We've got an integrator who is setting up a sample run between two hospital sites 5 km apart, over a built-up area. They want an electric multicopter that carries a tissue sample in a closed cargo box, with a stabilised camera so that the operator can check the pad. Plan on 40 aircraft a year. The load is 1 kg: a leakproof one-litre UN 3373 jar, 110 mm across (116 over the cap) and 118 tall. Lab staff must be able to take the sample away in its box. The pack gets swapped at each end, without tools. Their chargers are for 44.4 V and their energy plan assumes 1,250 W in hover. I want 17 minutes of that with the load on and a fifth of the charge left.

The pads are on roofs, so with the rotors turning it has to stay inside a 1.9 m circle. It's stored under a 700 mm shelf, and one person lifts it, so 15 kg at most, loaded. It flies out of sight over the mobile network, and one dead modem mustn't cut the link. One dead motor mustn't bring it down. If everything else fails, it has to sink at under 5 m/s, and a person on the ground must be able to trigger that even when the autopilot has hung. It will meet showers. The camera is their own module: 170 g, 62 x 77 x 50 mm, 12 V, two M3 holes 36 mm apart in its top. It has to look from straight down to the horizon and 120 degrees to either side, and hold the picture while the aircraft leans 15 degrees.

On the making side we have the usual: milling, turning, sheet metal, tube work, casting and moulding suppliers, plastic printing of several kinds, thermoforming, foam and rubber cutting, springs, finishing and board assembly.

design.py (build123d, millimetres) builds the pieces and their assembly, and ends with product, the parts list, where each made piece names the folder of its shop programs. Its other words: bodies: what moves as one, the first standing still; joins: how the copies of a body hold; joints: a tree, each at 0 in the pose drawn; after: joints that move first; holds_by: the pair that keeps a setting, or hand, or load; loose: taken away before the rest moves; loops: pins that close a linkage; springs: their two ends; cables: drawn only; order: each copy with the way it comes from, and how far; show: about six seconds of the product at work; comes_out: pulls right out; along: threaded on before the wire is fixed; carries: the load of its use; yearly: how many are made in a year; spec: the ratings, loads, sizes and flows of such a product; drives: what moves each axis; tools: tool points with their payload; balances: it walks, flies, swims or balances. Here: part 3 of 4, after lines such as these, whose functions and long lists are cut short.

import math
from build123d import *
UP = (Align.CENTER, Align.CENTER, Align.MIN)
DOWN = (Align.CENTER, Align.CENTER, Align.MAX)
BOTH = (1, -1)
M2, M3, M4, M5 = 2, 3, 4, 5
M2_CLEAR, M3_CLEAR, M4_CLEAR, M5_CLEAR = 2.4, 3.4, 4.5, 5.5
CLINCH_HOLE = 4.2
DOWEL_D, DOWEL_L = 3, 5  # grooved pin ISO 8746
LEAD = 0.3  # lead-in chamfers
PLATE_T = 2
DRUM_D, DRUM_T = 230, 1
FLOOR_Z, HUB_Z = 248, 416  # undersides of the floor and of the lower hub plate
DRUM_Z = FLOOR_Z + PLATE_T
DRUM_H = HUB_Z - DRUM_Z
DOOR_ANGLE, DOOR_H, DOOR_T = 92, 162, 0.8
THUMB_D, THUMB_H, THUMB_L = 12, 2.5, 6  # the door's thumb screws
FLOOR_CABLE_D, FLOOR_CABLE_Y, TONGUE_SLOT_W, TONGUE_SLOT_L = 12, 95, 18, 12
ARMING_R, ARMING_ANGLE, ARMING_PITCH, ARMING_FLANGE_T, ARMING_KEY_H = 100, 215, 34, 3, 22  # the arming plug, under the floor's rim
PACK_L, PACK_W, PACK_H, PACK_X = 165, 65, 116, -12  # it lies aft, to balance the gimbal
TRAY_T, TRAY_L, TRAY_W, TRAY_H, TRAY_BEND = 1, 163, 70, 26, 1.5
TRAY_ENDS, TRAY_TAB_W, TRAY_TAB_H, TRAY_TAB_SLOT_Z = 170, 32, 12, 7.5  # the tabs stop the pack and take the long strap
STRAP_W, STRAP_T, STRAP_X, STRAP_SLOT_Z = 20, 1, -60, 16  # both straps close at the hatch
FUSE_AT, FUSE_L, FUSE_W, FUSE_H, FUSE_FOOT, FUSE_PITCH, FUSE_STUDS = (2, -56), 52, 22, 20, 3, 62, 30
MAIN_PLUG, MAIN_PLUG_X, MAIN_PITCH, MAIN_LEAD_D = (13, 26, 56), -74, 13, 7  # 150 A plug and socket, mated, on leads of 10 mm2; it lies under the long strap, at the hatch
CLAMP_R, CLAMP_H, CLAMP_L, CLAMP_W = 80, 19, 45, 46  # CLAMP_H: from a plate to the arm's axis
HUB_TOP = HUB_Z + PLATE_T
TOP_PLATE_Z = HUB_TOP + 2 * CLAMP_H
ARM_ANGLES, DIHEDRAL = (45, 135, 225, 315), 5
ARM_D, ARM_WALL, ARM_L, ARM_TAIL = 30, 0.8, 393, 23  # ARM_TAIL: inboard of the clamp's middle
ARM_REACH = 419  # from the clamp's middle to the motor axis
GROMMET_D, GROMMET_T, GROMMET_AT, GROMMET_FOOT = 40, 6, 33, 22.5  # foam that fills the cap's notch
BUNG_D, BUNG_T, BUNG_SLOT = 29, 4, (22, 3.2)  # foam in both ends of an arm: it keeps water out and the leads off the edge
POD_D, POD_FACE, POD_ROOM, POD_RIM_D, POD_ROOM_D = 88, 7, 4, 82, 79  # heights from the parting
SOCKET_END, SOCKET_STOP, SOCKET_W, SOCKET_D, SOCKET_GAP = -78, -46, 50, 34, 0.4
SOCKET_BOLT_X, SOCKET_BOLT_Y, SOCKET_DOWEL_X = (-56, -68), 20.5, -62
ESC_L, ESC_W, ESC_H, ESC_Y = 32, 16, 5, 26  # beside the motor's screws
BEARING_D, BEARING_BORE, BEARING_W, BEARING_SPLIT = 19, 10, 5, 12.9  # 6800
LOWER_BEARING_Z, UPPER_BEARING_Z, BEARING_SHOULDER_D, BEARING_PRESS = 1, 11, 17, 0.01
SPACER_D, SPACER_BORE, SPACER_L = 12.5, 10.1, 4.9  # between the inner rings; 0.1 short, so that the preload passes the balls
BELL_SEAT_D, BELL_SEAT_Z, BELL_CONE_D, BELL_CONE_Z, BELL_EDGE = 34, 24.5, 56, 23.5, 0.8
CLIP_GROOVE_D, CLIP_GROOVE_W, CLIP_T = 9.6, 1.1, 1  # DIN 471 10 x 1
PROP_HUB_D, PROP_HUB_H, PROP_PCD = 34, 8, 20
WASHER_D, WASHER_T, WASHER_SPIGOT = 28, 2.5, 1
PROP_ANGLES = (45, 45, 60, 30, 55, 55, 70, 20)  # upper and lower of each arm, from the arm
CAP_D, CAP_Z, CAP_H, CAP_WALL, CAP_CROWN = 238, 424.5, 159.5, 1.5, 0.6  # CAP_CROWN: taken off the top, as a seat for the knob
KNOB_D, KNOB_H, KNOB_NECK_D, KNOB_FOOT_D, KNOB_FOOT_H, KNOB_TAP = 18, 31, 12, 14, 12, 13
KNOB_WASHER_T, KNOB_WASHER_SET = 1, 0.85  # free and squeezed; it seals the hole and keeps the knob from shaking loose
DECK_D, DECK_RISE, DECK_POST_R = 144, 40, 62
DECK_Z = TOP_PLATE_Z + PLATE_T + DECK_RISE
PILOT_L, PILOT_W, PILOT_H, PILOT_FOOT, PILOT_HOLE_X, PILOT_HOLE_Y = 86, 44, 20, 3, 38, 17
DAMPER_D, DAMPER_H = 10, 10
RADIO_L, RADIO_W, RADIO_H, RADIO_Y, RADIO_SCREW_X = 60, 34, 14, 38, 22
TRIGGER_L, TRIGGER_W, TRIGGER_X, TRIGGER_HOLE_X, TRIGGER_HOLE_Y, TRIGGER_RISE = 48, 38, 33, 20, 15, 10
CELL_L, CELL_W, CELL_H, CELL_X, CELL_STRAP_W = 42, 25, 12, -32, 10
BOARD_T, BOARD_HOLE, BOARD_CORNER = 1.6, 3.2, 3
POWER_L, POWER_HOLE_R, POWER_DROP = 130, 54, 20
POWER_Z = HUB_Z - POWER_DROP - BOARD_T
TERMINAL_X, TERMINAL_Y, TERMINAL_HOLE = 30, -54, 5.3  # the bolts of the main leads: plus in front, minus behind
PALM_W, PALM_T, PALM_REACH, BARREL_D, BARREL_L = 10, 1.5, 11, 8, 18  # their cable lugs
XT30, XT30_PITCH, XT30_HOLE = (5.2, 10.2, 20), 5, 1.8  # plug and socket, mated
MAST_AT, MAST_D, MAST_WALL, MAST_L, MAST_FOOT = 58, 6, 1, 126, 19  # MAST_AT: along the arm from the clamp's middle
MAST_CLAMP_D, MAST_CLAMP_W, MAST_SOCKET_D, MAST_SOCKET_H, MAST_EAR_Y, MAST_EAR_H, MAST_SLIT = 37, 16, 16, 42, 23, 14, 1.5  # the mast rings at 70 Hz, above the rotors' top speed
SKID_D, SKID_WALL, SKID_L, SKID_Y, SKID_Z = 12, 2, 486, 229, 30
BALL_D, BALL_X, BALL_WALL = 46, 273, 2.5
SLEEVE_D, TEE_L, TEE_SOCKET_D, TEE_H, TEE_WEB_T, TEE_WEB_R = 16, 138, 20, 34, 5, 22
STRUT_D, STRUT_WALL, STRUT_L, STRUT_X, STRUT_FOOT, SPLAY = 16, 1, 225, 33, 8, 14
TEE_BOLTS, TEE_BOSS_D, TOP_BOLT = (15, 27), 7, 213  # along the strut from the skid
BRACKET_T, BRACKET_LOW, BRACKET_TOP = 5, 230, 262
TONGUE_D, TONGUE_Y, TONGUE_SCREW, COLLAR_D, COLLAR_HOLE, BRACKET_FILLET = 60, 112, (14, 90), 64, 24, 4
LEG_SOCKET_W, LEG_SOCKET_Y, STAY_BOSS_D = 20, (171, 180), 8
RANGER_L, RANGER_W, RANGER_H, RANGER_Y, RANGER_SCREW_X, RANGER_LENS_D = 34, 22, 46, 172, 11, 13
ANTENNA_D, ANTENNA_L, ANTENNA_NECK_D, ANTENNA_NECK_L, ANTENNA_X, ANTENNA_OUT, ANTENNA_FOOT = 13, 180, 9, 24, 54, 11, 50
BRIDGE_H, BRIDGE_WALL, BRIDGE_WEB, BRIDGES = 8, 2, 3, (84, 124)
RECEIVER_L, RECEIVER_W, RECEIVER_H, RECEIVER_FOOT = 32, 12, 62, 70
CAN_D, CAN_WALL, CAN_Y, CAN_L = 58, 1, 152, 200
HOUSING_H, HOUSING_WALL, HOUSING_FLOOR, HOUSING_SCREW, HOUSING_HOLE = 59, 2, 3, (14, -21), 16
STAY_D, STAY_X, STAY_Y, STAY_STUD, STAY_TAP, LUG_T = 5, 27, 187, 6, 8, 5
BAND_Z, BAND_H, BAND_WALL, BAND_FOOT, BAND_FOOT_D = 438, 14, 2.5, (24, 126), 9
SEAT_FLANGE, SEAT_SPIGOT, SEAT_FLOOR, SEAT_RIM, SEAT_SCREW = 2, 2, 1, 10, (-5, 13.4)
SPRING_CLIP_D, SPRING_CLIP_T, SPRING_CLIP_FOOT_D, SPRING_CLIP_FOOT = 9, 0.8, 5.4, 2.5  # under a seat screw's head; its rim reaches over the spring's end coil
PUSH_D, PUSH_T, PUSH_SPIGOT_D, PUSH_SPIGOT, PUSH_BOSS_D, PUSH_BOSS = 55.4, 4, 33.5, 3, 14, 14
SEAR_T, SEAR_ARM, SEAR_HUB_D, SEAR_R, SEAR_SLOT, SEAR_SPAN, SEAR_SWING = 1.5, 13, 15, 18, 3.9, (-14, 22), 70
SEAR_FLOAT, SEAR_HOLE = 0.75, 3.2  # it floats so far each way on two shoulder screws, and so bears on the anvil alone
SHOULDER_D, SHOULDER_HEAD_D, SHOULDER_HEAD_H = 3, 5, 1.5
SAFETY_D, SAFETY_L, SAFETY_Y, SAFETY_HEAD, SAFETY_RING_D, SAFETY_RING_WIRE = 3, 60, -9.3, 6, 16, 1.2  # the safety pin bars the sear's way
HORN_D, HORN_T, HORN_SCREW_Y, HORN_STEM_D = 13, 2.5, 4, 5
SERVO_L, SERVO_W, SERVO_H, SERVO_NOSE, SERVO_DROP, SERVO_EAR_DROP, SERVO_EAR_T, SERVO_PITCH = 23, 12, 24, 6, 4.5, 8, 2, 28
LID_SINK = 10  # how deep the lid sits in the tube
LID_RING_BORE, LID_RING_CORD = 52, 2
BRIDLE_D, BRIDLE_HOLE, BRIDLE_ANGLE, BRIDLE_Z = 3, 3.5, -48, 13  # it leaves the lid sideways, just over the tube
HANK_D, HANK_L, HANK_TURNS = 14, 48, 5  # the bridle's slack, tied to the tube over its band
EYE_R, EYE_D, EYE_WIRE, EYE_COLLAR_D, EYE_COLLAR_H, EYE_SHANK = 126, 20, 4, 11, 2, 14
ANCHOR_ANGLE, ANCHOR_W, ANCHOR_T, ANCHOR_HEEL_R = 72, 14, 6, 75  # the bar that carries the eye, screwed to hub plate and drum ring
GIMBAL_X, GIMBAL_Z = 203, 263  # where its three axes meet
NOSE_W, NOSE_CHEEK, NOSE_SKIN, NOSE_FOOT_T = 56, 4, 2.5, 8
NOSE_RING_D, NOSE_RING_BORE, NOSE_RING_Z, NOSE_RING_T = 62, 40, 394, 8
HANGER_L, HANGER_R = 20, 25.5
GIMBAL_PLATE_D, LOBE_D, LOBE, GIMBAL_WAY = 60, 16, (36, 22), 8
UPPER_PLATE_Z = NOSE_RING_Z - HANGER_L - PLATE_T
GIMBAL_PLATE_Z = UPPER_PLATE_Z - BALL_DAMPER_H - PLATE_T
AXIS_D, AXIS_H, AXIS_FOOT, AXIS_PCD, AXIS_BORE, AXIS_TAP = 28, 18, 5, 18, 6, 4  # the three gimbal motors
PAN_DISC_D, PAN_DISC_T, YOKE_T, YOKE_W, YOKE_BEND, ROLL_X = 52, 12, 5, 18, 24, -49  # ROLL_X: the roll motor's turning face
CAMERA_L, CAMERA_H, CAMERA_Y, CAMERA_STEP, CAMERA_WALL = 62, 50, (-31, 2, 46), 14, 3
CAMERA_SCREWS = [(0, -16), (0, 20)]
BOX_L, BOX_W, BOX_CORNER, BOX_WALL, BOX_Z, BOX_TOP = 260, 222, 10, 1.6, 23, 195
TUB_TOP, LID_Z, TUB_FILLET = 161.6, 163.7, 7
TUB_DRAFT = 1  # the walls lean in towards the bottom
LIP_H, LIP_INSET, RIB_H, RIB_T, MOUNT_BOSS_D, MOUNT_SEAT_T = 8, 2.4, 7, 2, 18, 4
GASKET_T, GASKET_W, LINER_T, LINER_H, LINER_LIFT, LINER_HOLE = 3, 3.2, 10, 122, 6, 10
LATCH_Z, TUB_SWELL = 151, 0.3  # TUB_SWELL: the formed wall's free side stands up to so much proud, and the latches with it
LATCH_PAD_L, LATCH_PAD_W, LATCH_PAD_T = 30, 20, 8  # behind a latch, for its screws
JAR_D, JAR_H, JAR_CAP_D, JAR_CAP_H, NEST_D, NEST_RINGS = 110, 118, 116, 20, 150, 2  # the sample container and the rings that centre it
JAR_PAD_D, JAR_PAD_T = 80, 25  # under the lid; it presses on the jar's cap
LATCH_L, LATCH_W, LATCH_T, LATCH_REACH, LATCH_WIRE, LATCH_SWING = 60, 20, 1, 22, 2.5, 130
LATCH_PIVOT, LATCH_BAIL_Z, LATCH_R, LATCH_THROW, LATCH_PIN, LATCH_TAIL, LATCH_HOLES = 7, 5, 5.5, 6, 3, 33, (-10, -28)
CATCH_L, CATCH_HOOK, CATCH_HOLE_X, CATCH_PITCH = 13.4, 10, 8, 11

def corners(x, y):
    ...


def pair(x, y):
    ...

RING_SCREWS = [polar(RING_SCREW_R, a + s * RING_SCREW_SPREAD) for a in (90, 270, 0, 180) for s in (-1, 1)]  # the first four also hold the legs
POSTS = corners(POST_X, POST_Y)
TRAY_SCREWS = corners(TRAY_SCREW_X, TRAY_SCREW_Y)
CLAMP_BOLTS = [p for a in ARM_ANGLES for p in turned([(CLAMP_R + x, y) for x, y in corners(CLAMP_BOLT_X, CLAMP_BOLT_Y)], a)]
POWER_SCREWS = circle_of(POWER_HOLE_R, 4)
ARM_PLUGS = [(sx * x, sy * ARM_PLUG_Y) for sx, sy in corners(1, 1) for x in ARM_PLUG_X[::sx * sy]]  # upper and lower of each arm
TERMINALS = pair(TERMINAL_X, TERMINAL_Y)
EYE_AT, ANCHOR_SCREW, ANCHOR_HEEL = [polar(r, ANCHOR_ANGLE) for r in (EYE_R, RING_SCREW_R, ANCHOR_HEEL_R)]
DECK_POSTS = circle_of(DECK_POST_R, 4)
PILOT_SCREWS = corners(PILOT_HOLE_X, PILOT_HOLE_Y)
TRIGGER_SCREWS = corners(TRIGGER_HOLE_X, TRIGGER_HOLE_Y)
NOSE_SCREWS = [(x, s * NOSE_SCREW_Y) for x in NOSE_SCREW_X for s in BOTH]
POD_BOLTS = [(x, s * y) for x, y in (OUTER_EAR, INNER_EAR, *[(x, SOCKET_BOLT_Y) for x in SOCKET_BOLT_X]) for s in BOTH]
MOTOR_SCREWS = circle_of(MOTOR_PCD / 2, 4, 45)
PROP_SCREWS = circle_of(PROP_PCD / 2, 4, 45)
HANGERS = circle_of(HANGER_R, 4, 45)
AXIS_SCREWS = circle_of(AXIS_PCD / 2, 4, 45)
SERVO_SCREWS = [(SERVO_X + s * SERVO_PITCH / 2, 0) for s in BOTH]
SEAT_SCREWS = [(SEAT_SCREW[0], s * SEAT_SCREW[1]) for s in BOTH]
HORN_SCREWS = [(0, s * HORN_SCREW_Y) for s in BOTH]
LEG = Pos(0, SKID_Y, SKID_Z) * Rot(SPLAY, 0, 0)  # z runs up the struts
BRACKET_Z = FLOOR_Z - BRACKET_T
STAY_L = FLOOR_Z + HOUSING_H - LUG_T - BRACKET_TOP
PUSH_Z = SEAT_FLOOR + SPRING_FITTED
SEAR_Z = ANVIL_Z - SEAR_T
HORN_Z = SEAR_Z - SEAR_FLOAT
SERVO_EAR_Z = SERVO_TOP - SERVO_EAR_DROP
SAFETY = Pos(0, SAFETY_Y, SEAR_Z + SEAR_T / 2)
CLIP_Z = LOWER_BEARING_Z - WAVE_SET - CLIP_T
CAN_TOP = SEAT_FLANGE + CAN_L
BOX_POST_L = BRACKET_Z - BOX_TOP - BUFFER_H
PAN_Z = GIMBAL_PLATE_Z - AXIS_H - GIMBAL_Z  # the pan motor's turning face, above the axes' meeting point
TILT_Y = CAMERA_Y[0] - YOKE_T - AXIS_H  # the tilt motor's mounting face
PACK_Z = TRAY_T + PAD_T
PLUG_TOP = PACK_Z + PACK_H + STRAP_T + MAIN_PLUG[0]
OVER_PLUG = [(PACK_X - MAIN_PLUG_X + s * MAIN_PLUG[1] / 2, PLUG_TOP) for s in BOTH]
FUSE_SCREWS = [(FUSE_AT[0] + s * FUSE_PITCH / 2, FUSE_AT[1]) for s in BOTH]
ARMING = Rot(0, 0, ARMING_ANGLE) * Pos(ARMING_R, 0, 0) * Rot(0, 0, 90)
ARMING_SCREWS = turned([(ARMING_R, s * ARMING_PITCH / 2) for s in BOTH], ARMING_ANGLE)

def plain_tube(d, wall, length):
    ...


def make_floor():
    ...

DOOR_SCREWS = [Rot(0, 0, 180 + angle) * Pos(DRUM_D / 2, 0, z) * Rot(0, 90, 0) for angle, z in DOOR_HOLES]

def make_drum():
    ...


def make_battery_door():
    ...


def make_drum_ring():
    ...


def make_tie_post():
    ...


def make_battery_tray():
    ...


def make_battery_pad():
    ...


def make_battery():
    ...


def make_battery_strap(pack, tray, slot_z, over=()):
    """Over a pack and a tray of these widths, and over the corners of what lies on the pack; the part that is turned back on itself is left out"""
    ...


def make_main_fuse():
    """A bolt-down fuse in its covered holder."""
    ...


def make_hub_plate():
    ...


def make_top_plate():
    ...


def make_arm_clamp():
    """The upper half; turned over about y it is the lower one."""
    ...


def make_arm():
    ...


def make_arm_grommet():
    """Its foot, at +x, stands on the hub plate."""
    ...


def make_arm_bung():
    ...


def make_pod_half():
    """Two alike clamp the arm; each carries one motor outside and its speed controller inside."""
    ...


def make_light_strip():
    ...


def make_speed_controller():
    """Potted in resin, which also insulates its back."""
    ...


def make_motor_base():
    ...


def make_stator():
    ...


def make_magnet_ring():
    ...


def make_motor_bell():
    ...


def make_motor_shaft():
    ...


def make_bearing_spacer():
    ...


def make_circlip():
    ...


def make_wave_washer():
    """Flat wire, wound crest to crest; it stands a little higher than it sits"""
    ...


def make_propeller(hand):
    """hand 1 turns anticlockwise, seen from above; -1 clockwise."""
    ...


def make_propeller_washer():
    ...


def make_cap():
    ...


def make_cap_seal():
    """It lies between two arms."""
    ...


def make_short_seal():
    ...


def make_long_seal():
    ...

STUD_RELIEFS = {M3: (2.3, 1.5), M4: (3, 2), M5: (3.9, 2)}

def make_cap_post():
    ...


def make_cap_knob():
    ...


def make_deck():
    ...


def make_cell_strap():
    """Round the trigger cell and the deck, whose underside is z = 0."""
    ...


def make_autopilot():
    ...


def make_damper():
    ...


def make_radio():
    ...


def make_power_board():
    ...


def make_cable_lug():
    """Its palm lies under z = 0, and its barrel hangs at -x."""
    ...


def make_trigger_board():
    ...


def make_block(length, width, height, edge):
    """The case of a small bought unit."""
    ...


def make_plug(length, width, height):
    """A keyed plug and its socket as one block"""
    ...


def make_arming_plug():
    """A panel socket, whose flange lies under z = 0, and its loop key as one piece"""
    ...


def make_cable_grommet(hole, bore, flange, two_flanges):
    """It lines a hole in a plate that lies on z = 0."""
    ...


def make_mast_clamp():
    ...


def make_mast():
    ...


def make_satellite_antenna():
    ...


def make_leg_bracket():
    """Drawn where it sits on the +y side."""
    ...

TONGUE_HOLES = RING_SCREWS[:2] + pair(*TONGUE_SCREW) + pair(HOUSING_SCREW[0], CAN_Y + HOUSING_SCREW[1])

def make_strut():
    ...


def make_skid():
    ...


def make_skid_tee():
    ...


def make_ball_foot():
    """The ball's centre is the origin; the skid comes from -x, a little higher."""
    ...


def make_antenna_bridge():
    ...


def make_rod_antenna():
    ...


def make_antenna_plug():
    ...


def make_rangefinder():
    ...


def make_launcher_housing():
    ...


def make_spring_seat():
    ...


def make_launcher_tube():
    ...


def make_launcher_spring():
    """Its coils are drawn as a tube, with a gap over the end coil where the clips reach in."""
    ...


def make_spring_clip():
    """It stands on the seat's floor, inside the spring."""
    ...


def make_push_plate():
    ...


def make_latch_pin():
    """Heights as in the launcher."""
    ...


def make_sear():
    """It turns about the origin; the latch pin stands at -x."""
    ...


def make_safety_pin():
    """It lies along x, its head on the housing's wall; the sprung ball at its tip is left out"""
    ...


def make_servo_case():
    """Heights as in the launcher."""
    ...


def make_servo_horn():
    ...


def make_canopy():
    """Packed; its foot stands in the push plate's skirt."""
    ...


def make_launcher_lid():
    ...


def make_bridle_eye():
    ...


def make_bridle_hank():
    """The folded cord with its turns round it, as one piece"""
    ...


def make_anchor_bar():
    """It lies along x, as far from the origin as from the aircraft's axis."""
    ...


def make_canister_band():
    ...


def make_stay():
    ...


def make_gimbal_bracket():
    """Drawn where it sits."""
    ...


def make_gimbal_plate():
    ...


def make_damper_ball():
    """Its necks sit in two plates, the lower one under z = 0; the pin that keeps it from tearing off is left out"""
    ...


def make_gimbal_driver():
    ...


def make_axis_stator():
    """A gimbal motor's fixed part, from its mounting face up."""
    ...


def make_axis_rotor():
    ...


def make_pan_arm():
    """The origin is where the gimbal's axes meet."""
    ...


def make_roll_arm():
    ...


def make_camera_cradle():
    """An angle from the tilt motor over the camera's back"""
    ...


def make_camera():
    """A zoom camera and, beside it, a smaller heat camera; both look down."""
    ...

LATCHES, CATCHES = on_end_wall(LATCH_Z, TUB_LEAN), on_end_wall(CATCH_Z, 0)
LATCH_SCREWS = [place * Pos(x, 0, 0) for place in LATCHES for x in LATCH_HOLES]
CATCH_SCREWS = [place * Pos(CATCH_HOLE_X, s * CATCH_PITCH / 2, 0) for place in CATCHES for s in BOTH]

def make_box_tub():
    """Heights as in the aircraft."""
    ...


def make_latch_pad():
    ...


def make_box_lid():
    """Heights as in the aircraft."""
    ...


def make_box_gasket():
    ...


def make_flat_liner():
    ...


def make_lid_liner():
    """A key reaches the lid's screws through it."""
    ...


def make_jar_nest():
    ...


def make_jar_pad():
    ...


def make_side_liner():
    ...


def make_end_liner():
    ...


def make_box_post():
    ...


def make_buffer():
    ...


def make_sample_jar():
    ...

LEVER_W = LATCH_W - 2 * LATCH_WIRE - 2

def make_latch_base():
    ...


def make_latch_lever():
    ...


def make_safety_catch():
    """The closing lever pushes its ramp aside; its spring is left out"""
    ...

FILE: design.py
def make_latch_bail():
    y, back, front = (LATCH_W - LATCH_WIRE) / 2, -LATCH_THROW - LATCH_WIRE / 2, LATCH_REACH - LATCH_WIRE / 2
    inner = LEVER_W / 2 - LATCH_T
    with BuildPart() as bail:
        with BuildLine():
            path = FilletPolyline(*[(x, side, LATCH_BAIL_Z) for x, side in ((back, -y), (front, -y), (front, y), (back, y))], radius=1.3 * LATCH_WIRE)
        with BuildSketch(Plane((back, -y, LATCH_BAIL_Z), x_dir=(0, 1, 0), z_dir=(1, 0, 0))):
            Circle(LATCH_WIRE / 2)
        sweep(path=path)
        with Locations(*[Pos(-LATCH_THROW, s * (inner + y) / 2, LATCH_BAIL_Z) * Rot(90, 0, 0) for s in BOTH]):
            Cylinder(LATCH_WIRE / 2 - 0.02, y - inner)
    return bail.part


def make_catch_plate():
    rear, top = CATCH_L - LATCH_T, LATCH_BAIL_Z + 0.75 * LATCH_WIRE
    with BuildPart() as plate:
        with Locations(((rear + 0.2) / 2, 0, 0)):
            Box(rear - 0.2, LATCH_W, LATCH_T, align=UP)
        fillet(plate.edges().filter_by(Axis.Z), 1.5 * LATCH_T)
        with BuildSketch(Plane.XZ):  # the hook curls over the bail
            with Locations((LATCH_WIRE, top)):
                Circle(LATCH_WIRE + LATCH_T)
                Circle(LATCH_WIRE, mode=Mode.SUBTRACT)
                Rectangle(LATCH_W, LATCH_W, align=(Align.MAX, Align.MIN), mode=Mode.INTERSECT)
            Rectangle(LATCH_T, top, align=(Align.MAX, Align.MIN))
            Rectangle(2 * LATCH_T, LATCH_T, align=(Align.MIN, Align.MIN))
        extrude(amount=CATCH_HOOK / 2, both=True)
        with Locations(*[(CATCH_HOLE_X, s * CATCH_PITCH / 2) for s in BOTH]):
            Hole(M3_CLEAR / 2)
    return plate.part


# ---- Standard parts

def make_button_screw(d, length):
    """ISO 7380"""
    with BuildPart() as screw:
        Cylinder(0.95 * d, 0.55 * d, align=UP)
        fillet(screw.edges().group_by(Axis.Z)[-1], 0.45 * d)
        Cylinder(d / 2, length, align=DOWN)
        with BuildSketch(Plane.XY.offset(0.55 * d)):
            RegularPolygon(d / 3, 6, major_radius=False)
        extrude(amount=-0.35 * d, mode=Mode.SUBTRACT)
    return screw.part


def make_cap_screw(d, length):
    """ISO 4762"""
    with BuildPart() as screw:
        Cylinder({M2: 3.8, M3: 5.5}[d] / 2, d, align=UP)
        Cylinder(d / 2, length, align=DOWN)
        with BuildSketch(Plane.XY.offset(d)):
            RegularPolygon(d / 2 - 0.25, 6, major_radius=False)
        extrude(amount=-0.55 * d, mode=Mode.SUBTRACT)
    return screw.part


def make_sunk_screw(length):
    """ISO 10642 M3"""
    with BuildPart() as screw:
        Cone(M3 / 2, 3.36, 1.86, align=DOWN)
        Cylinder(M3 / 2, length, align=DOWN)
        with BuildSketch():
            RegularPolygon(1, 6, major_radius=False)
        extrude(amount=-1.3, mode=Mode.SUBTRACT)
    return screw.part


def make_shoulder_screw():
    """Its shoulder stands on z = 0."""
    length = SEAR_T + 2 * SEAR_FLOAT
    with BuildPart() as screw:
        Cylinder(M2 / 2, HORN_T, align=DOWN)
        Cylinder(SHOULDER_D / 2, length, align=UP)
        with Locations((0, 0, length)):
            Cylinder(SHOULDER_HEAD_D / 2, SHOULDER_HEAD_H, align=UP)
        with BuildSketch(Plane.XY.offset(length + SHOULDER_HEAD_H)):
            RegularPolygon(0.75, 6, major_radius=False)
        extrude(amount=-1.2, mode=Mode.SUBTRACT)
    return screw.part


def make_thumb_screw():
    """The retainer that keeps it in the door is left out"""
    with BuildPart() as screw:
        Cylinder(THUMB_D / 2, THUMB_H, align=UP)
        chamfer(screw.edges().filter_by(GeomType.CIRCLE), LEAD)
        with PolarLocations(THUMB_D / 2, 24):
            Box(0.6, 0.6, THUMB_H, rotation=(0, 0, 45), align=UP, mode=Mode.SUBTRACT)  # straight knurl
        Cylinder(M3 / 2, THUMB_L, align=DOWN)
    return screw.part


def make_tapping_screw(d, length):
    with BuildPart() as screw:
        Cylinder(0.95 * d, 0.83 * d, align=UP)
        fillet(screw.edges().group_by(Axis.Z)[-1], d / 3)
        Cylinder(d / 2, length - 0.8 * d, align=DOWN)
        with Locations((0, 0, -length)):
            Cone(0.1 * d, d / 2, 0.8 * d, align=UP)
    return screw.part


def make_lock_nut(d):
    """ISO 10511"""
    flats, height = {M3: (5.5, 4), M5: (8, 6.2)}[d]
    with BuildPart() as nut:
        with BuildSketch():
            RegularPolygon(flats / 2, 6, major_radius=False)
        extrude(amount=0.8 * d)
        Cylinder(0.47 * flats, height, align=UP)
        Hole(d / 2)
    return nut.part


def make_clinch_nut():
    with BuildPart() as nut:
        Cylinder(3.15, 1.5, align=UP)
        Cylinder(CLINCH_HOLE / 2, 0.9, align=DOWN)
        Hole(M3 / 2)
    return nut.part


def make_standoff(length):
    with BuildPart() as standoff:
        with BuildSketch():
            RegularPolygon(2.75, 6, major_radius=False)
            Circle(M3 / 2, mode=Mode.SUBTRACT)
        extrude(amount=length)
    return standoff.part


def make_grooved_pin():
    """ISO 8746; its three grooves, which swell 0.15 over the hole, are left out"""
    with BuildPart() as pin:
        Cylinder(0.87 * DOWEL_D, 0.6 * DOWEL_D, align=UP)
        fillet(pin.edges().group_by(Axis.Z)[-1], DOWEL_D / 2)
        Cylinder(DOWEL_D / 2, DOWEL_L, align=DOWN)
        chamfer(pin.edges().group_by(Axis.Z)[0], LEAD)
    return pin.part


def make_o_ring(bore, cord):
    with BuildPart() as ring:
        Torus((bore + cord) / 2, cord / 2)
    return ring.part


# ---- Where the copies stand

OVER = Rot(180, 0, 0)
SIDES = [Rot(0, 0, 0), Rot(0, 0, 180)]
CLAMPS = [Rot(0, 0, a) * Pos(CLAMP_R, 0, HUB_TOP + CLAMP_H) for a in ARM_ANGLES]
ARMS = [place * Rot(0, -DIHEDRAL, 0) for place in CLAMPS]  # x runs out along the arm
PODS = [place * Pos(ARM_REACH, 0, 0) for place in ARMS]
HALVES = [place * turn for place in PODS for turn in (Rot(0, 0, 0), OVER)]  # upper, lower
MOTORS = [place * Pos(0, 0, POD_FACE) for place in HALVES]
ROTORS = [place * Rot(0, 0, angle) for place, angle in zip(MOTORS, PROP_ANGLES)]
HANDS = (-1, 1, 1, -1, -1, 1, 1, -1)  # each rotor turns against its partner and its neighbours
PROPS = [place * Pos(0, 0, BELL_SEAT_Z + PROP_HUB_H / 2) * Rot(180 * (k % 2), 0, 0) for k, place in enumerate(ROTORS)]
WASHERS = [place * Pos(0, 0, BELL_SEAT_Z + PROP_HUB_H) for place in ROTORS]
BEARINGS = [place * Pos(0, 0, z) for place in MOTORS for z in (LOWER_BEARING_Z, UPPER_BEARING_Z)]
MAST = Pos(*(ARMS[2] * Pos(MAST_AT, 0, 0)).position) * Rot(0, 0, ARM_ANGLES[2])
LEGS = [side * LEG for side in SIDES]
HOUSINGS = [side * Pos(0, CAN_Y, FLOOR_Z) for side in SIDES]
LAUNCHERS = [place * Pos(0, 0, HOUSING_H) for place in HOUSINGS]
SEARS = [place * Pos(SEAR_ARM, 0, SEAR_Z) for place in LAUNCHERS]
HORNS = [place * Pos(SEAR_ARM, 0, HORN_Z) for place in LAUNCHERS]
HANKS = [side * Pos(0, CAN_Y, BAND_Z + BAND_H) * Rot(0, 0, BRIDLE_ANGLE) * Pos((CAN_D + HANK_D) / 2, 0, 0) for side in SIDES]
ANCHOR_TOP = HUB_TOP + ANCHOR_T
LIDS = [place * Pos(0, 0, CAN_TOP - LID_SINK) for place in LAUNCHERS]
TRAY = Pos(PACK_X, 0, DRUM_Z)
DRUM = Pos(0, 0, DRUM_Z + DRUM_H / 2)
DECK_TOP = DECK_Z + PLATE_T
TOP_FACE = TOP_PLATE_Z + PLATE_T
POWER_TOP = POWER_Z + BOARD_T
ARM_SOCKETS = [Pos(x, y, POWER_TOP) * Rot(0, 0, -math.copysign(90, y)) for x, y in ARM_PLUGS]
LUGS = [side * Pos(TERMINAL_X, s * TERMINAL_Y, POWER_Z) for side, s in zip(SIDES, BOTH)]
BATTERY_PLUG = TRAY * Pos(MAIN_PLUG_X - PACK_X, -MAIN_PLUG[2] / 2, PLUG_TOP - MAIN_PLUG[0] / 2) * Rot(-90, 0, 0) * Rot(0, 0, 90)  # z runs towards the pack's leads, and y to its plus
GIMBAL = Pos(GIMBAL_X, 0, GIMBAL_Z)
AXES = [GIMBAL * Pos(0, 0, PAN_Z + AXIS_H) * OVER, GIMBAL * Pos(ROLL_X - AXIS_H, 0, 0) * Rot(0, 90, 0), GIMBAL * Pos(0, TILT_Y, 0) * Rot(-90, 0, 0)]
ANTENNAS = [LEGS[1] * Pos(x, y, ANTENNA_FOOT) for x, y in pair(ANTENNA_X, ANTENNA_OUT)]
LINER_Z = BOX_Z + BOX_WALL
LID_LINER_Z = BOX_TOP - BOX_WALL - RIB_H - LINER_T
ON_WALL = Rot(-TUB_DRAFT, 0, 0) * Pos(0, 0, LINER_Z + LINER_LIFT + LINER_H / 2 - TUB_TOP) * Rot(90, 0, 0)  # a liner, from the rim of the wall at +y


def spots(points, z, frames=(Pos(),), turn=Pos()):
    return [frame * Pos(x, y, z) * turn for frame in frames for x, y in points]


if __name__ == "__main__":
    ring, tie_post, eye, anchor, hank, safety_pin = make_drum_ring(), make_tie_post(), make_bridle_eye(), make_anchor_bar(), make_bridle_hank(), make_safety_pin()
    bung, spacer, wave_washer, lug, short_seal, long_seal = make_arm_bung(), make_bearing_spacer(), make_wave_washer(), make_cable_lug(), make_short_seal(), make_long_seal()
    gimbal_plate, damper_ball, bush = make_gimbal_plate(), make_damper_ball(), make_cable_grommet(GIMBAL_WAY - 0.1, AXIS_BORE, 11, False)
    clamp, arm, grommet, pod_half, light, esc = make_arm_clamp(), make_arm(), make_arm_grommet(), make_pod_half(), make_light_strip(), make_speed_controller()
    base, stator, magnets, bell, shaft, circlip = make_motor_base(), make_stator(), make_magnet_ring(), make_motor_bell(), make_motor_shaft(), make_circlip()
    outer_ring = plain_tube(BEARING_D, (BEARING_D - BEARING_SPLIT) / 2 - 0.02, BEARING_W)
    inner_ring = plain_tube(BEARING_SPLIT, (BEARING_SPLIT - BEARING_BORE) / 2, BEARING_W)
    left, right, washer = make_propeller(1), make_propeller(-1), make_propeller_washer()
    seal, damper, radio, floor_grommet, arm_plug = make_cap_seal(), make_damper(), make_radio(), make_cable_grommet(FLOOR_CABLE_D, 8, 17, True), make_plug(*XT30)
    bracket, strut, skid, tee, foot = make_leg_bracket(), make_strut(), make_skid(), make_skid_tee(), make_ball_foot()

    bridge, antenna, antenna_plug = make_antenna_bridge(), make_rod_antenna(), make_antenna_plug()
    housing, seat, tube, spring, push_plate, pin = make_launcher_housing(), make_spring_seat(), make_launcher_tube(), make_launcher_spring(), make_push_plate(), make_latch_pin()
    sear, servo, horn, canopy, lid, band, stay = make_sear(), make_servo_case(), make_servo_horn(), make_canopy(), make_launcher_lid(), make_canister_band(), make_stay()
    o_ring, axis_stator, axis_rotor = make_o_ring(LID_RING_BORE, LID_RING_CORD), make_axis_stator(), make_axis_rotor()
    side_liner, end_liner, box_post, buffer = make_side_liner(), make_end_liner(), make_box_post(), make_buffer()
    nest, safety_catch, spring_clip = make_jar_nest(), make_safety_catch(), make_spring_clip()
    latch_pad, latch_base, lever, bail, catch = make_latch_pad(), make_latch_base(), make_latch_lever(), make_latch_bail(), make_catch_plate()
    m3 = {length: make_button_screw(M3, length) for length in (6, 8, 10, 12, 16, 20, 25, 30)}
    m4, m4_short, m5, clamp_bolt, m2 = make_button_screw(M4, 10), make_button_screw(M4, 8), make_button_screw(M5, 12), make_cap_screw(M3, 45), make_cap_screw(M2, 8)
    m2_middle, sunk, long_sunk, shoulder_screw, thumb_screw = make_cap_screw(M2, 5), make_sunk_screw(8), make_sunk_screw(10), make_shoulder_screw(), make_thumb_screw()
    tapping, long_tapping, small_tapping = make_tapping_screw(2.9, 9.5), make_tapping_screw(2.9, 13), make_tapping_screw(2.2, 6.5)
    nut, m5_nut, clinch, grooved_pin = make_lock_nut(M3), make_lock_nut(M5), make_clinch_nut(), make_grooved_pin()
    standoff = {length: make_standoff(length) for length in {TRIGGER_RISE, POWER_DROP, HANGER_L, DECK_RISE}}
    tee_bolts = [leg * Pos(s * STRUT_X, 0, t) * Rot(-90, 0, 0) for leg in LEGS for s in BOTH for t in TEE_BOLTS]
    top_bolts = [leg * Pos(s * STRUT_X, 0, TOP_BOLT) * Rot(0, 90 * s, 0) for leg in LEGS for s in BOTH]
    mast_bolt = ARMS[2] * Pos(MAST_AT, MAST_EAR_Y, 0)
    trigger, hangers = Pos(TRIGGER_X, 0, DECK_TOP), Pos(GIMBAL_X, 0, 0)

    assembly = Compound(children=[
        Pos(0, 0, FLOOR_Z) * make_floor(),  # Floor-1
        *[place * floor_grommet for place in spots([(0, FLOOR_CABLE_Y)], FLOOR_Z, SIDES)],  # Floor grommet
        Pos(0, 0, FLOOR_Z) * ARMING * make_arming_plug(),  # Arming plug-1
        *[place * m3[10] for place in spots(ARMING_SCREWS, FLOOR_Z - ARMING_FLANGE_T, turn=OVER)],  # Arming screw
        *[place * nut for place in spots(ARMING_SCREWS, DRUM_Z)],  # Arming nut
        Pos(*FUSE_AT, DRUM_Z) * make_main_fuse(),  # Main fuse-1
        *[place * m3[10] for place in spots(FUSE_SCREWS, DRUM_Z + FUSE_FOOT)],  # Fuse screw
        *[place * nut for place in spots(FUSE_SCREWS, FLOOR_Z, turn=OVER)],  # Fuse nut
        DRUM * make_drum(),  # Drum-1
        *[place * ring for place in (Pos(0, 0, DRUM_Z), Pos(0, 0, HUB_Z) * OVER)],  # Drum ring
        *[place * m3[6] for place in spots(RING_SCREWS[4:], FLOOR_Z, turn=OVER) + spots(RING_SCREWS, HUB_TOP)],  # Ring screw
        *[place * tie_post for place in spots(POSTS, DRUM_Z)],  # Tie post
        *[place * m4 for place in spots(POSTS, HUB_TOP)],  # Post screw
        DRUM * make_battery_door(),  # Battery door-1
        *[DRUM * place * Pos(0, 0, -DRUM_T) * OVER * clinch for place in DOOR_SCREWS],  # Door nut
        *[DRUM * place * Pos(0, 0, DOOR_T) * thumb_screw for place in DOOR_SCREWS],  # Door screw
        TRAY * make_battery_tray(),  # Battery tray-1
        *[place * m3[8] for place in spots(TRAY_SCREWS, TRAY_T, [TRAY])],  # Tray screw
        *[place * nut for place in spots(TRAY_SCREWS, -PLATE_T, [TRAY], OVER)],  # Tray nut
        TRAY * Pos(0, 0, TRAY_T) * make_battery_pad(),  # Battery pad-1
        TRAY * Pos(0, 0, PACK_Z) * make_battery(),  # Battery-1
        TRAY * Rot(0, 0, 90) * make_battery_strap(PACK_L, TRAY_ENDS, TRAY_TAB_SLOT_Z, OVER_PLUG),  # Long strap-1
        TRAY * Pos(STRAP_X, 0, 0) * make_battery_strap(PACK_W, TRAY_W, STRAP_SLOT_Z),  # Cross strap-1

        Pos(0, 0, HUB_Z) * make_hub_plate(),  # Hub plate-1
        *[place * clinch for place in spots(CLAMP_BOLTS, HUB_Z, turn=OVER)],  # Clamp nut
        *[place * Rot(0, 180, 0) * clamp for place in CLAMPS],  # Arm clamp
        *[place * clamp for place in CLAMPS],  # Arm clamp
        Pos(0, 0, TOP_PLATE_Z) * make_top_plate(),  # Top plate-1
        *[place * clamp_bolt for place in spots(CLAMP_BOLTS, TOP_FACE)],  # Clamp bolt
        *[place * arm for place in ARMS],  # Arm
        *[place * m3[6] for place in spots([(0, 0)], CLAMP_H, CLAMPS)],  # Arm screw
        *[place * grooved_pin for place in spots([(SOCKET_DOWEL_X, 0)], SOCKET_D / 2, PODS)],  # Pod pin
        *[place * Pos(GROMMET_AT, 0, 0) * Rot(0, 90, 0) * grommet for place in ARMS],  # Arm grommet
        *[place * Pos(x - ARM_TAIL, 0, 0) * Rot(0, 90, 0) * bung for place in ARMS for x in (0, ARM_L - BUNG_T)],  # Arm bung

        *[place * pod_half for place in HALVES],  # Pod half
        *[place * light for place in PODS],  # Light strip
        *[place * Pos(0, ESC_Y, POD_ROOM) * esc for place in HALVES],  # Speed controller
        *[place * m3[20] for place in spots(POD_BOLTS, -POD_FACE, PODS, OVER)],  # Pod bolt
        *[place * nut for place in spots(POD_BOLTS, POD_FACE, PODS, Rot(0, 0, 0))],  # Pod nut
        *[place * base for place in MOTORS],  # Motor base
        *[place * sunk for place in spots(MOTOR_SCREWS, POD_ROOM, HALVES, OVER)],  # Motor screw
        *[place * stator for place in MOTORS],  # Stator
        *[place * outer_ring for place in BEARINGS],  # Bearing outer ring
        *[place * inner_ring for place in BEARINGS],  # Bearing inner ring
        *[place * Pos(0, 0, (LOWER_BEARING_Z + BEARING_W + UPPER_BEARING_Z - SPACER_L) / 2) * spacer for place in MOTORS],  # Bearing spacer
        *[place * shaft for place in ROTORS],  # Motor shaft
        *[place * Pos(0, 0, CLIP_Z + CLIP_T) * wave_washer for place in ROTORS],  # Wave washer
        *[place * Pos(0, 0, CLIP_Z) * circlip for place in ROTORS],  # Circlip
        *[place * bell for place in ROTORS],  # Motor bell
        *[place * magnets for place in ROTORS],  # Magnet ring
        *[place * left for place, hand in zip(PROPS, HANDS) if hand > 0],  # Anticlockwise propeller
        *[place * right for place, hand in zip(PROPS, HANDS) if hand < 0],  # Clockwise propeller
        *[place * washer for place in WASHERS],  # Propeller washer
        *[place * m3[16] for place in spots(PROP_SCREWS, WASHER_T, WASHERS)],  # Propeller screw

        Pos(0, 0, POWER_Z) * make_power_board(),  # Power board-1
        *[place * standoff[POWER_DROP] for place in spots(POWER_SCREWS, POWER_TOP)],  # Power standoff
        *[place * m3[6] for place in spots(POWER_SCREWS, POWER_Z, turn=OVER) + spots(POWER_SCREWS, HUB_TOP)],  # Power screw
        *[place * lug for place in LUGS],  # Cable lug
        *[place * m5 for place in spots(TERMINALS, POWER_Z - PALM_T, turn=OVER)],  # Terminal screw
        *[place * m5_nut for place in spots(TERMINALS, POWER_TOP)],  # Terminal nut
        BATTERY_PLUG * make_plug(*MAIN_PLUG),  # Battery plug-1
        *[place * arm_plug for place in ARM_SOCKETS],  # Arm plug
        *[place * damper for place in spots(PILOT_SCREWS, TOP_FACE)],  # Damper
        Pos(0, 0, TOP_FACE + DAMPER_H) * make_autopilot(),  # Autopilot-1
        *[place * m3[6] for place in spots(PILOT_SCREWS, TOP_PLATE_Z, turn=OVER) + spots(PILOT_SCREWS, TOP_FACE + DAMPER_H + PILOT_FOOT)],  # Damper screw
        *[place * standoff[DECK_RISE] for place in spots(DECK_POSTS, TOP_FACE)],  # Deck standoff
        Pos(0, 0, DECK_Z) * make_deck(),  # Deck-1
        *[place * m3[6] for place in spots(DECK_POSTS, TOP_PLATE_Z, turn=OVER) + spots(DECK_POSTS, DECK_TOP)],  # Deck screw
        *[Pos(0, s * RADIO_Y, DECK_TOP) * Rot(0, 0, 180) * radio for s in BOTH],  # Radio
        *[place * m3[6] for place in spots(corners(RADIO_SCREW_X, RADIO_Y), DECK_Z, turn=OVER)],  # Radio screw
        *[place * standoff[TRIGGER_RISE] for place in spots(TRIGGER_SCREWS, 0, [trigger])],  # Trigger standoff
        trigger * Pos(0, 0, TRIGGER_RISE) * make_trigger_board(),  # Trigger board-1
        *[place * m3[6] for place in spots(TRIGGER_SCREWS, -PLATE_T, [trigger], OVER) + spots(TRIGGER_SCREWS, TRIGGER_RISE + BOARD_T, [trigger])],  # Trigger screw
        Pos(CELL_X, 0, DECK_TOP) * make_block(CELL_L, CELL_W, CELL_H, 2),  # Trigger cell-1
        Pos(CELL_X, 0, DECK_Z) * make_cell_strap(),  # Cell strap-1
        Pos(0, 0, DECK_TOP) * make_cap_post(),  # Cap post-1
        Pos(0, 0, DECK_Z) * OVER * m4,  # Post screw-5
        *[Pos(0, 0, HUB_TOP) * Rot(0, 0, a) * seal for a in ARM_ANGLES[1::2]],  # Cap seal
        *[Pos(0, 0, HUB_TOP) * Rot(0, 0, a) * short_seal for a in ARM_ANGLES[::2]],  # Short seal
        *[Pos(0, 0, HUB_TOP) * Rot(0, 0, a) * long_seal for a in ARM_ANGLES[::2]],  # Long seal
        Pos(0, 0, CAP_Z) * make_cap(),  # Cap-1
        Pos(0, 0, CAP_Z + CAP_H) * plain_tube(KNOB_FOOT_D, (KNOB_FOOT_D - M5) / 2, KNOB_WASHER_T),  # Knob washer-1
        Pos(0, 0, CAP_Z + CAP_H + KNOB_WASHER_SET) * make_cap_knob(),  # Cap knob-1
        MAST * make_mast_clamp(),  # Mast clamp-1
        mast_bolt * Pos(0, 0, -MAST_EAR_H / 2) * OVER * m3[20],  # Mast bolt-1
        mast_bolt * Pos(0, 0, MAST_EAR_H / 2) * nut,  # Mast nut-1
        MAST * Pos(0, 0, MAST_FOOT) * make_mast(),  # Mast-1
        MAST * Pos(0, 0, MAST_FOOT + MAST_L) * make_satellite_antenna(),  # Satellite antenna-1

        *[side * bracket for side in SIDES],  # Leg bracket
        *[place * m3[12] for place in spots(TONGUE_HOLES[:4], BRACKET_Z, SIDES, OVER)],  # Bracket screw
        *[place * nut for place in spots(pair(*TONGUE_SCREW), DRUM_Z, SIDES)],  # Bracket nut
        *[place * strut for place in spots(pair(STRUT_X, 0), STRUT_FOOT, LEGS)],  # Strut
        *[place * Pos(0, 0, LEG_SOCKET_W / 2) * m3[25] for place in top_bolts],  # Strut bolt
        *[place * OVER * Pos(0, 0, LEG_SOCKET_W / 2) * nut for place in top_bolts],  # Strut nut
        *[leg * tee for leg in LEGS],  # Skid tee
        *[place * Pos(0, 0, (TEE_SOCKET_D + 1) / 2) * m3[30] for place in tee_bolts],  # Tee bolt
        *[place * OVER * Pos(0, 0, (TEE_SOCKET_D + 1) / 2) * nut for place in tee_bolts],  # Tee nut
        *[leg * Pos(-SKID_L / 2, 0, 0) * Rot(0, 90, 0) * skid for leg in LEGS],  # Skid
        *[side * Pos(s * BALL_X, SKID_Y, BALL_D / 2) * Rot(0, 0, 90 - 90 * s) * foot for side in SIDES for s in BOTH],  # Ball foot
        *[LEGS[1] * Pos(0, 0, t) * bridge for t in BRIDGES],  # Antenna bridge
        *[place * antenna for place in ANTENNAS],  # Rod antenna
        *[place * antenna_plug for place in ANTENNAS],  # Antenna plug
        LEGS[1] * Pos(0, (BRIDGE_WEB + RECEIVER_W) / 2, RECEIVER_FOOT) * make_block(RECEIVER_L, RECEIVER_W, RECEIVER_H, 2),  # Hand receiver-1
        Pos(0, RANGER_Y, BRACKET_Z) * make_rangefinder(),  # Rangefinder-1
        *[place * long_sunk for place in spots(pair(RANGER_SCREW_X, RANGER_Y), FLOOR_Z)],  # Rangefinder screw

        *[place * housing for place in HOUSINGS],  # Launcher housing
        *[place * long_tapping for place in spots(pair(*HOUSING_SCREW), -BRACKET_T, HOUSINGS, OVER)],  # Housing screw
        *[place * stay for place in spots(pair(STAY_X, STAY_Y), BRACKET_TOP + STAY_L, SIDES, OVER)],  # Stay
        *[place * m3[12] for place in spots(pair(STAY_X, STAY_Y), FLOOR_Z + HOUSING_H, SIDES)],  # Stay screw
        *[place * servo for place in LAUNCHERS],  # Servo
        *[place * small_tapping for place in spots(SERVO_SCREWS, SERVO_EAR_Z + SERVO_EAR_T, LAUNCHERS)],  # Servo screw
        *[place * horn for place in HORNS],  # Servo horn
        *[place * sear for place in SEARS],  # Sear
        *[place * shoulder_screw for place in spots(HORN_SCREWS, 0, HORNS)],  # Sear screw
        *[place * SAFETY * safety_pin for place in LAUNCHERS],  # Safety pin
        *[place * seat for place in LAUNCHERS],  # Spring seat
        *[place * spring_clip for place in spots(SEAT_SCREWS, SEAT_FLOOR, LAUNCHERS)],  # Spring clip
        *[place * long_tapping for place in spots(SEAT_SCREWS, SEAT_FLOOR + SPRING_CLIP_FOOT + SPRING_CLIP_T, LAUNCHERS)],  # Seat screw
        *[place * Pos(0, 0, SEAT_FLANGE) * tube for place in LAUNCHERS],  # Launcher tube
        *[place * Pos(0, 0, SEAT_FLOOR) * spring for place in LAUNCHERS],  # Launcher spring
        *[place * Pos(0, 0, PUSH_Z) * push_plate for place in LAUNCHERS],  # Push plate
        *[place * pin for place in LAUNCHERS],  # Latch pin
        *[place * Pos(0, 0, PUSH_Z + PUSH_T) * canopy for place in LAUNCHERS],  # Canopy
        *[place * lid for place in LIDS],  # Launcher lid
        *[place * Pos(0, 0, LID_SINK / 2) * o_ring for place in LIDS],  # Lid ring
        *[side * Pos(0, CAN_Y, BAND_Z) * band for side in SIDES],  # Canister band
        *[place * tapping for place in spots(pair(*BAND_FOOT), HUB_Z, SIDES, OVER)],  # Band screw
        *[side * Pos(0, 0, HUB_TOP) * Rot(0, 0, ANCHOR_ANGLE) * anchor for side in SIDES],  # Anchor bar
        *[place * m3[12] for place in spots([ANCHOR_SCREW], ANCHOR_TOP, SIDES)],  # Anchor screw
        *[place * m3[16] for place in spots([ANCHOR_HEEL], ANCHOR_TOP, SIDES)],  # Heel screw
        *[place * nut for place in spots([ANCHOR_HEEL], HUB_Z, SIDES, OVER)],  # Heel nut
        *[place * eye for place in spots([EYE_AT], ANCHOR_TOP, SIDES, Rot(0, 0, ANCHOR_ANGLE - 90))],  # Bridle eye
        *[place * m5_nut for place in spots([EYE_AT], HUB_TOP, SIDES, OVER)],  # Eye nut
        *[place * hank for place in HANKS],  # Bridle hank

        make_gimbal_bracket(),  # Gimbal bracket-1
        *[place * m3[16] for place in spots(NOSE_SCREWS, HUB_Z, turn=OVER)],  # Nose screw
        *[place * nut for place in spots(NOSE_SCREWS, HUB_TOP + NOSE_FOOT_T)],  # Nose nut
        *[place * standoff[HANGER_L] for place in spots(HANGERS, NOSE_RING_Z - HANGER_L, [hangers])],  # Gimbal standoff
        *[place * m3[12] for place in spots(HANGERS, NOSE_RING_Z + NOSE_RING_T, [hangers])],  # Hanger screw
        *[Pos(GIMBAL_X, 0, z) * gimbal_plate for z in (GIMBAL_PLATE_Z, UPPER_PLATE_Z)],  # Gimbal plate
        *[place * damper_ball for place in spots(corners(*LOBE), GIMBAL_PLATE_Z + PLATE_T, [hangers])],  # Damper ball
        *[place * m3[6] for place in spots(HANGERS, UPPER_PLATE_Z, [hangers], OVER)],  # Gimbal plate screw
        *[Pos(GIMBAL_X, 0, z) * bush for z in (GIMBAL_PLATE_Z, UPPER_PLATE_Z)],  # Gimbal bush
        Pos(GIMBAL_X, 0, UPPER_PLATE_Z + PLATE_T) * make_gimbal_driver(),  # Gimbal driver-1
        *[place * axis_stator for place in AXES],  # Gimbal stator
        *[place * axis_rotor for place in AXES],  # Gimbal rotor
        GIMBAL * make_pan_arm(),  # Pan arm-1
        GIMBAL * make_roll_arm(),  # Roll arm-1
        GIMBAL * make_camera_cradle(),  # Camera cradle-1
        *[place * m2_middle for place in spots(AXIS_SCREWS, -PLATE_T, AXES[:1], OVER) + spots(AXIS_SCREWS, AXIS_H + CAMERA_WALL, AXES[2:])],  # Short axis screw
        *[place * m2 for place in spots(AXIS_SCREWS, AXIS_H + YOKE_T, AXES[:2]) + spots(AXIS_SCREWS, -YOKE_T, AXES[1:], OVER)],  # Axis screw
        GIMBAL * make_camera(),  # Camera-1
        *[place * m3[8] for place in spots(CAMERA_SCREWS, CAMERA_H / 2 + CAMERA_WALL, [GIMBAL])],  # Camera screw

        *[place * box_post for place in spots(POSTS, BRACKET_Z - BOX_POST_L)],  # Box post
        *[place * buffer for place in spots(POSTS, BOX_TOP)],  # Box isolator
        make_box_lid(),  # Box lid-1
        *[place * m4_short for place in spots(POSTS, BOX_TOP - MOUNT_SEAT_T, turn=OVER)],  # Lid screw
        Pos(0, 0, LID_Z - GASKET_T) * make_box_gasket(),  # Box gasket-1
        make_box_tub(),  # Box tub-1
        Pos(0, 0, LINER_Z) * make_flat_liner(),  # Flat liner-1
        Pos(0, 0, LID_LINER_Z) * make_lid_liner(),  # Lid liner-1
        Pos(0, 0, LID_LINER_Z - JAR_PAD_T) * make_jar_pad(),  # Jar pad-1
        *[Pos(0, 0, LINER_Z + (k + 1) * LINER_T) * nest for k in range(NEST_RINGS)],  # Jar nest
        *[side * Pos(0, BOX_W / 2 - BOX_WALL, TUB_TOP) * ON_WALL * side_liner for side in SIDES],  # Side liner
        *[side * Rot(0, 0, -90) * Pos(0, BOX_L / 2 - BOX_WALL, TUB_TOP) * ON_WALL * end_liner for side in SIDES],  # End liner
        Pos(0, 0, LINER_Z + LINER_T) * make_sample_jar(),  # Sample container-1
        *[place * Pos(sum(LATCH_HOLES) / 2, 0, -TUB_SWELL - BOX_WALL - LATCH_PAD_T) * latch_pad for place in LATCHES],  # Latch pad
        *[place * latch_base for place in LATCHES],  # Latch base
        *[place * lever for place in LATCHES],  # Latch lever
        *[place * bail for place in LATCHES],  # Latch bail
        *[place * safety_catch for place in LATCHES],  # Safety catch
        *[place * catch for place in CATCHES],  # Catch plate
        *[place * Pos(0, 0, LATCH_T) * tapping for place in LATCH_SCREWS + CATCH_SCREWS],  # Latch screw
    ])


# ---- The product

def copies(name, first, last=None):
    return [f"{name}-{n}" for n in range(first, (last or first) + 1)]


def nth(name, k, each=1):
    """The copies that belong to unit k, counted from 0."""
    return copies(name, k * each + 1, (k + 1) * each)


def point(place, *xyz):
    return [round(v, 3) for v in (place * Pos(*xyz)).position]


def way(place, *xyz):
    return [round(v, 6) for v in ((place * Pos(*xyz)).position - place.position).normalized()]


def put(names, side=None, travel=30, place=Pos(), **more):
    step = {"put": [names] if isinstance(names, str) else names, **more}
    return {**step, "from": way(place, *side), "travel": travel} if side else step


def made(folder, material, finish, **more):
    return {"folder": folder, "material": material, "finish": finish, **more}


def bought(name, material, finish, grams, **more):
    return {"bought": name, "material": material, "finish": finish, "grams": grams, **more}


def screws(standard, *names, finish="stainless steel"):
    return {name: {"bought": standard, "finish": finish} for name in names}


PITCHES = {M2: 0.4, M3: 0.5, M4: 0.7, M5: 0.8}


def tapped(d, points, z0, z1, male=False):
    return [{"male": male, "d": d, "pitch": PITCHES[d], "from": [x, y, z0], "to": [x, y, z1]} for x, y in points]


def post_threads(d, length, stud, stud_l, tap, tap_l):
    return tapped(stud, AXIS, length + STUD_RELIEFS[stud][1], length + stud_l, True) + tapped(tap, AXIS, 0, tap_l)


def standoff_entry(length):
    return bought(f"hexagon standoff M3 x {length}, female-female, 5.5 across flats, aluminium", "aluminium", BLACK, round(0.055 * length, 1), threads=tapped(M3, AXIS, 0, length))


AXIS = [(0, 0)]
TOP, BELOW, FRONT, REAR, LEFT, RIGHT = (0, 0, 1), (0, 0, -1), (1, 0, 0), (-1, 0, 0), (0, 1, 0), (0, -1, 0)
ALU, HARD_ALU, SHEET_ALU = "aluminium 6061-T6", "aluminium 7075-T6", "aluminium 5052-H32"
BLACK, CARBON, NYLON, RED = "#1d1e21 anodised aluminium", "#23262b paint", "black plastic", "#f23a2a paint"
KIT = "frameless brushless motor 8108, wound stator and outer magnet rotor, 100 KV, 36 slots, 42 poles, 44.4 V, 16 A peak"
SERVO = "digital micro servo 20 g, metal gears, 0.6 N m, 7.4 V, with round horn"
GIMBAL_MOTOR = "gimbal motor 28 x 18, hollow shaft, with encoder, 12 V, 0.05 N m"
LATCH = "toggle latch 60 x 20 with sprung safety catch, wire bail, zinc steel, 500 N"
SMA = {"d": 6.35, "pitch": 0.706, "from": [0, 0, 0], "to": [0, 0, 5]}
ROTOR_NAMES = [f"{level} rotor {n}" for n in (1, 2, 3, 4) for level in ("upper", "lower")]
PROP_COPIES = [f"{'Anticlockwise' if hand > 0 else 'Clockwise'} propeller-{HANDS[:k + 1].count(hand)}" for k, hand in enumerate(HANDS)]
SIDE_NAMES, END_NAMES, GIMBAL_NAMES = ("left", "right"), ("rear", "front"), ("pan", "roll", "tilt")
THROW = CAN_TOP - PUSH_Z  # of a push plate, to the tube's mouth
SAFETY_PULL = SAFETY_L + 2

def motor_steps(k):
    place, n = MOTORS[k], k + 1
    return [
        {"group": f"bell {n}", "steps": [put(f"Motor bell-{n}"), put(f"Motor shaft-{n}", TOP, 40, place), put(f"Magnet ring-{n}", BELOW, 10, place)]},
        {"group": f"motor {n}", "steps": [
            put(f"Motor base-{n}"),
            put([f"Bearing outer ring-{2 * n - 1}", f"Bearing inner ring-{2 * n - 1}"], BELOW, 12, place), put(f"Bearing spacer-{n}", TOP, 12, place),
            put([f"Bearing outer ring-{2 * n}", f"Bearing inner ring-{2 * n}"], TOP, 12, place),
            put(f"Stator-{n}", TOP, 15, place), put(f"@bell {n}", TOP, 25, place), put(f"Wave washer-{n}", BELOW, 6, place), put(f"Circlip-{n}", BELOW, 6, place)]},
        {"group": f"half {n}", "steps": [
            put(f"Pod half-{n}"), *([put(f"Pod pin-{1 + k // 2}", TOP, 12, place)] if k % 2 == 0 else []),
            put(f"@motor {n}", TOP, 20, place), put(nth("Motor screw", k, 4), BELOW, 15, place), put(f"Speed controller-{n}", BELOW, 10, place)]},
    ]


def arm_steps(k):
    place, n = ARMS[k], k + 1
    mast = [put("Mast clamp-1", REAR, 100, place), put("Mast bolt-1", BELOW, 25, place), put("Mast nut-1", TOP, 10, place)] if k == 2 else []
    return [
        *motor_steps(2 * k), *motor_steps(2 * k + 1),
        {"group": f"arm {n}", "steps": [
            put(f"Arm-{n}"), put(f"Arm bung-{2 * n - 1}", REAR, 10, place), put(f"Arm bung-{2 * n}", FRONT, 10, place), *mast, put(f"Arm grommet-{n}", REAR, 70, place),
            put(f"@half {2 * n}", BELOW, 25, place), put(f"Light strip-{n}", TOP, 10, place), put(f"@half {2 * n - 1}", TOP, 25, place),
            put(nth("Pod bolt", k, 8), BELOW, 25, place), put(nth("Pod nut", k, 8), TOP, 10, place)]},
        put(f"@arm {n}", TOP, 25, place), put(f"Arm clamp-{4 + n}", TOP, 25, place), put(f"Arm screw-{n}", TOP, 10),
    ]


def leg_steps(k):
    leg, n = LEGS[k], k + 1
    extras = [put("Antenna bridge-1", TOP, 170, leg), put("Antenna bridge-2", TOP, 130, leg), put("Hand receiver-1", LEFT, 20, leg)] if k else []
    return [
        {"group": f"leg {n}", "steps": [
            put(f"Skid-{n}"), put(f"Skid tee-{n}", FRONT, 330, leg), put(f"Ball foot-{2 * n - 1}", FRONT, 40, leg), put(f"Ball foot-{2 * n}", REAR, 40, leg),
            put(nth("Strut", k, 2), TOP, 35, leg), put(nth("Tee bolt", k, 4), LEFT, 35, leg), put(nth("Tee nut", k, 4), RIGHT, 12, leg), *extras]},
        put(f"@leg {n}", BELOW, 40, leg),
        *[step for m, out, back in ((2 * n - 1, FRONT, REAR), (2 * n, REAR, FRONT)) for step in (put(f"Strut bolt-{m}", out, 30, leg), put(f"Strut nut-{m}", back, 8, leg))],
    ]


def launcher_steps(k):
    n = k + 1
    return [
        {"group": f"push plate {n}", "steps": [put(f"Push plate-{n}"), put(f"Latch pin-{n}", TOP, 60)]},
        {"group": f"lid {n}", "steps": [put(f"Launcher lid-{n}"), put(f"Lid ring-{n}", BELOW, 10)]},
        {"group": f"launcher {n}", "steps": [
            put(f"Launcher housing-{n}"), put([f"Servo-{n}", f"Servo horn-{n}"], TOP, 45), put(nth("Servo screw", k, 2), TOP),
            put(f"Sear-{n}", TOP, 15), put(nth("Sear screw", k, 2), TOP, 15), put(f"Spring seat-{n}", TOP, 15), put(f"Launcher spring-{n}", TOP, 60),
            *[put(f"Spring clip-{2 * k + i}", path=[[4 * v for v in way(SIDES[k], *inward)], [0, 0, 60]]) for i, inward in ((1, RIGHT), (2, LEFT))],
            put(nth("Seat screw", k, 2), TOP, 60), put(f"Launcher tube-{n}", TOP, 60),
            put(f"@push plate {n}", TOP, 225, aside={name: point(SIDES[k], 4, -8, 0) for name in (f"Sear-{n}", f"Servo horn-{n}", *nth("Sear screw", k, 2))}),
            put(f"Safety pin-{n}", REAR, SAFETY_PULL, SIDES[k]), put(f"Canopy-{n}", TOP, 170), put(f"@lid {n}", TOP, 20)]},
        put(f"@launcher {n}", TOP, 25), put(nth("Stay screw", k, 2), TOP, 15), put(nth("Housing screw", k, 2), BELOW, 20),
    ]


def latch_steps(k):
    n, out = k + 1, way(LATCHES[k], *TOP)
    return [
        put([f"{name}-{n}" for name in ("Latch base", "Latch lever", "Latch bail", "Safety catch")], path=[[0, 0, 3], [20 * v for v in out]]),
        put(nth("Latch screw", k, 2), TOP, 10, LATCHES[k], aside={f"{name}-{n}": [5 * v for v in out] for name in ("Latch lever", "Safety catch")}),
    ]


def cable(d, finish, *stations, place=Pos(), body="frame"):
    """Each station is a point and a direction, in the frame of place."""
    return {"d": d, "finish": finish, "through": [[s[2] if len(s) > 2 else body, point(place, *s[0]), way(place, *s[1])] for s in stations]}


def join_cables(*parts):
    return {**parts[0], "through": [station for part in parts for station in part["through"]]}


def three_cores(lead, across):
    """Black, red and white side by side."""
    return [{**lead, "finish": f"{colour} plastic", "through": [[body, [round(v + k * lead["d"] * a, 3) for v, a in zip(at, across)], along] for body, at, along in lead["through"]]}
            for k, colour in ((-1, "black"), (0, "red"), (1, "white"))]


def main_lead(colour, *stations):
    return cable(MAIN_LEAD_D, f"{colour} silicone", *stations)


def pole(s, z):
    """Plus (1) or minus (-1) of the battery plug, at one of its ends."""
    return point(BATTERY_PLUG, 0, s * MAIN_PITCH / 2, z)


def bridle(launcher, hank, side):
    """From the canopy through the side of the lid to the hank, and from there to the eye."""
    z, r, bend = CAN_TOP - LID_SINK + BRIDLE_Z, CAN_D / 2 - 1, 3.2 * BRIDLE_D
    return [
        join_cables(
            cable(BRIDLE_D, "white cord", ((r - 2 * bend, 0, z - BRIDLE_Z), TOP), ((r - 6, 0, z), FRONT), ((r, 0, z), FRONT), ((r + bend, 0, z - bend), BELOW), place=launcher * Rot(0, 0, BRIDLE_ANGLE)),
            cable(BRIDLE_D, "white cord", ((1.5, 0, HANK_L), BELOW), place=hank)),
        join_cables(
            cable(BRIDLE_D, "white cord", ((3, 2, BRIDLE_D + 2), (0.9, 0.5, 0)), place=hank),
            cable(BRIDLE_D, "white cord", ((*EYE_AT, ANCHOR_TOP + EYE_COLLAR_H / 2 + EYE_D), BELOW), place=side))]
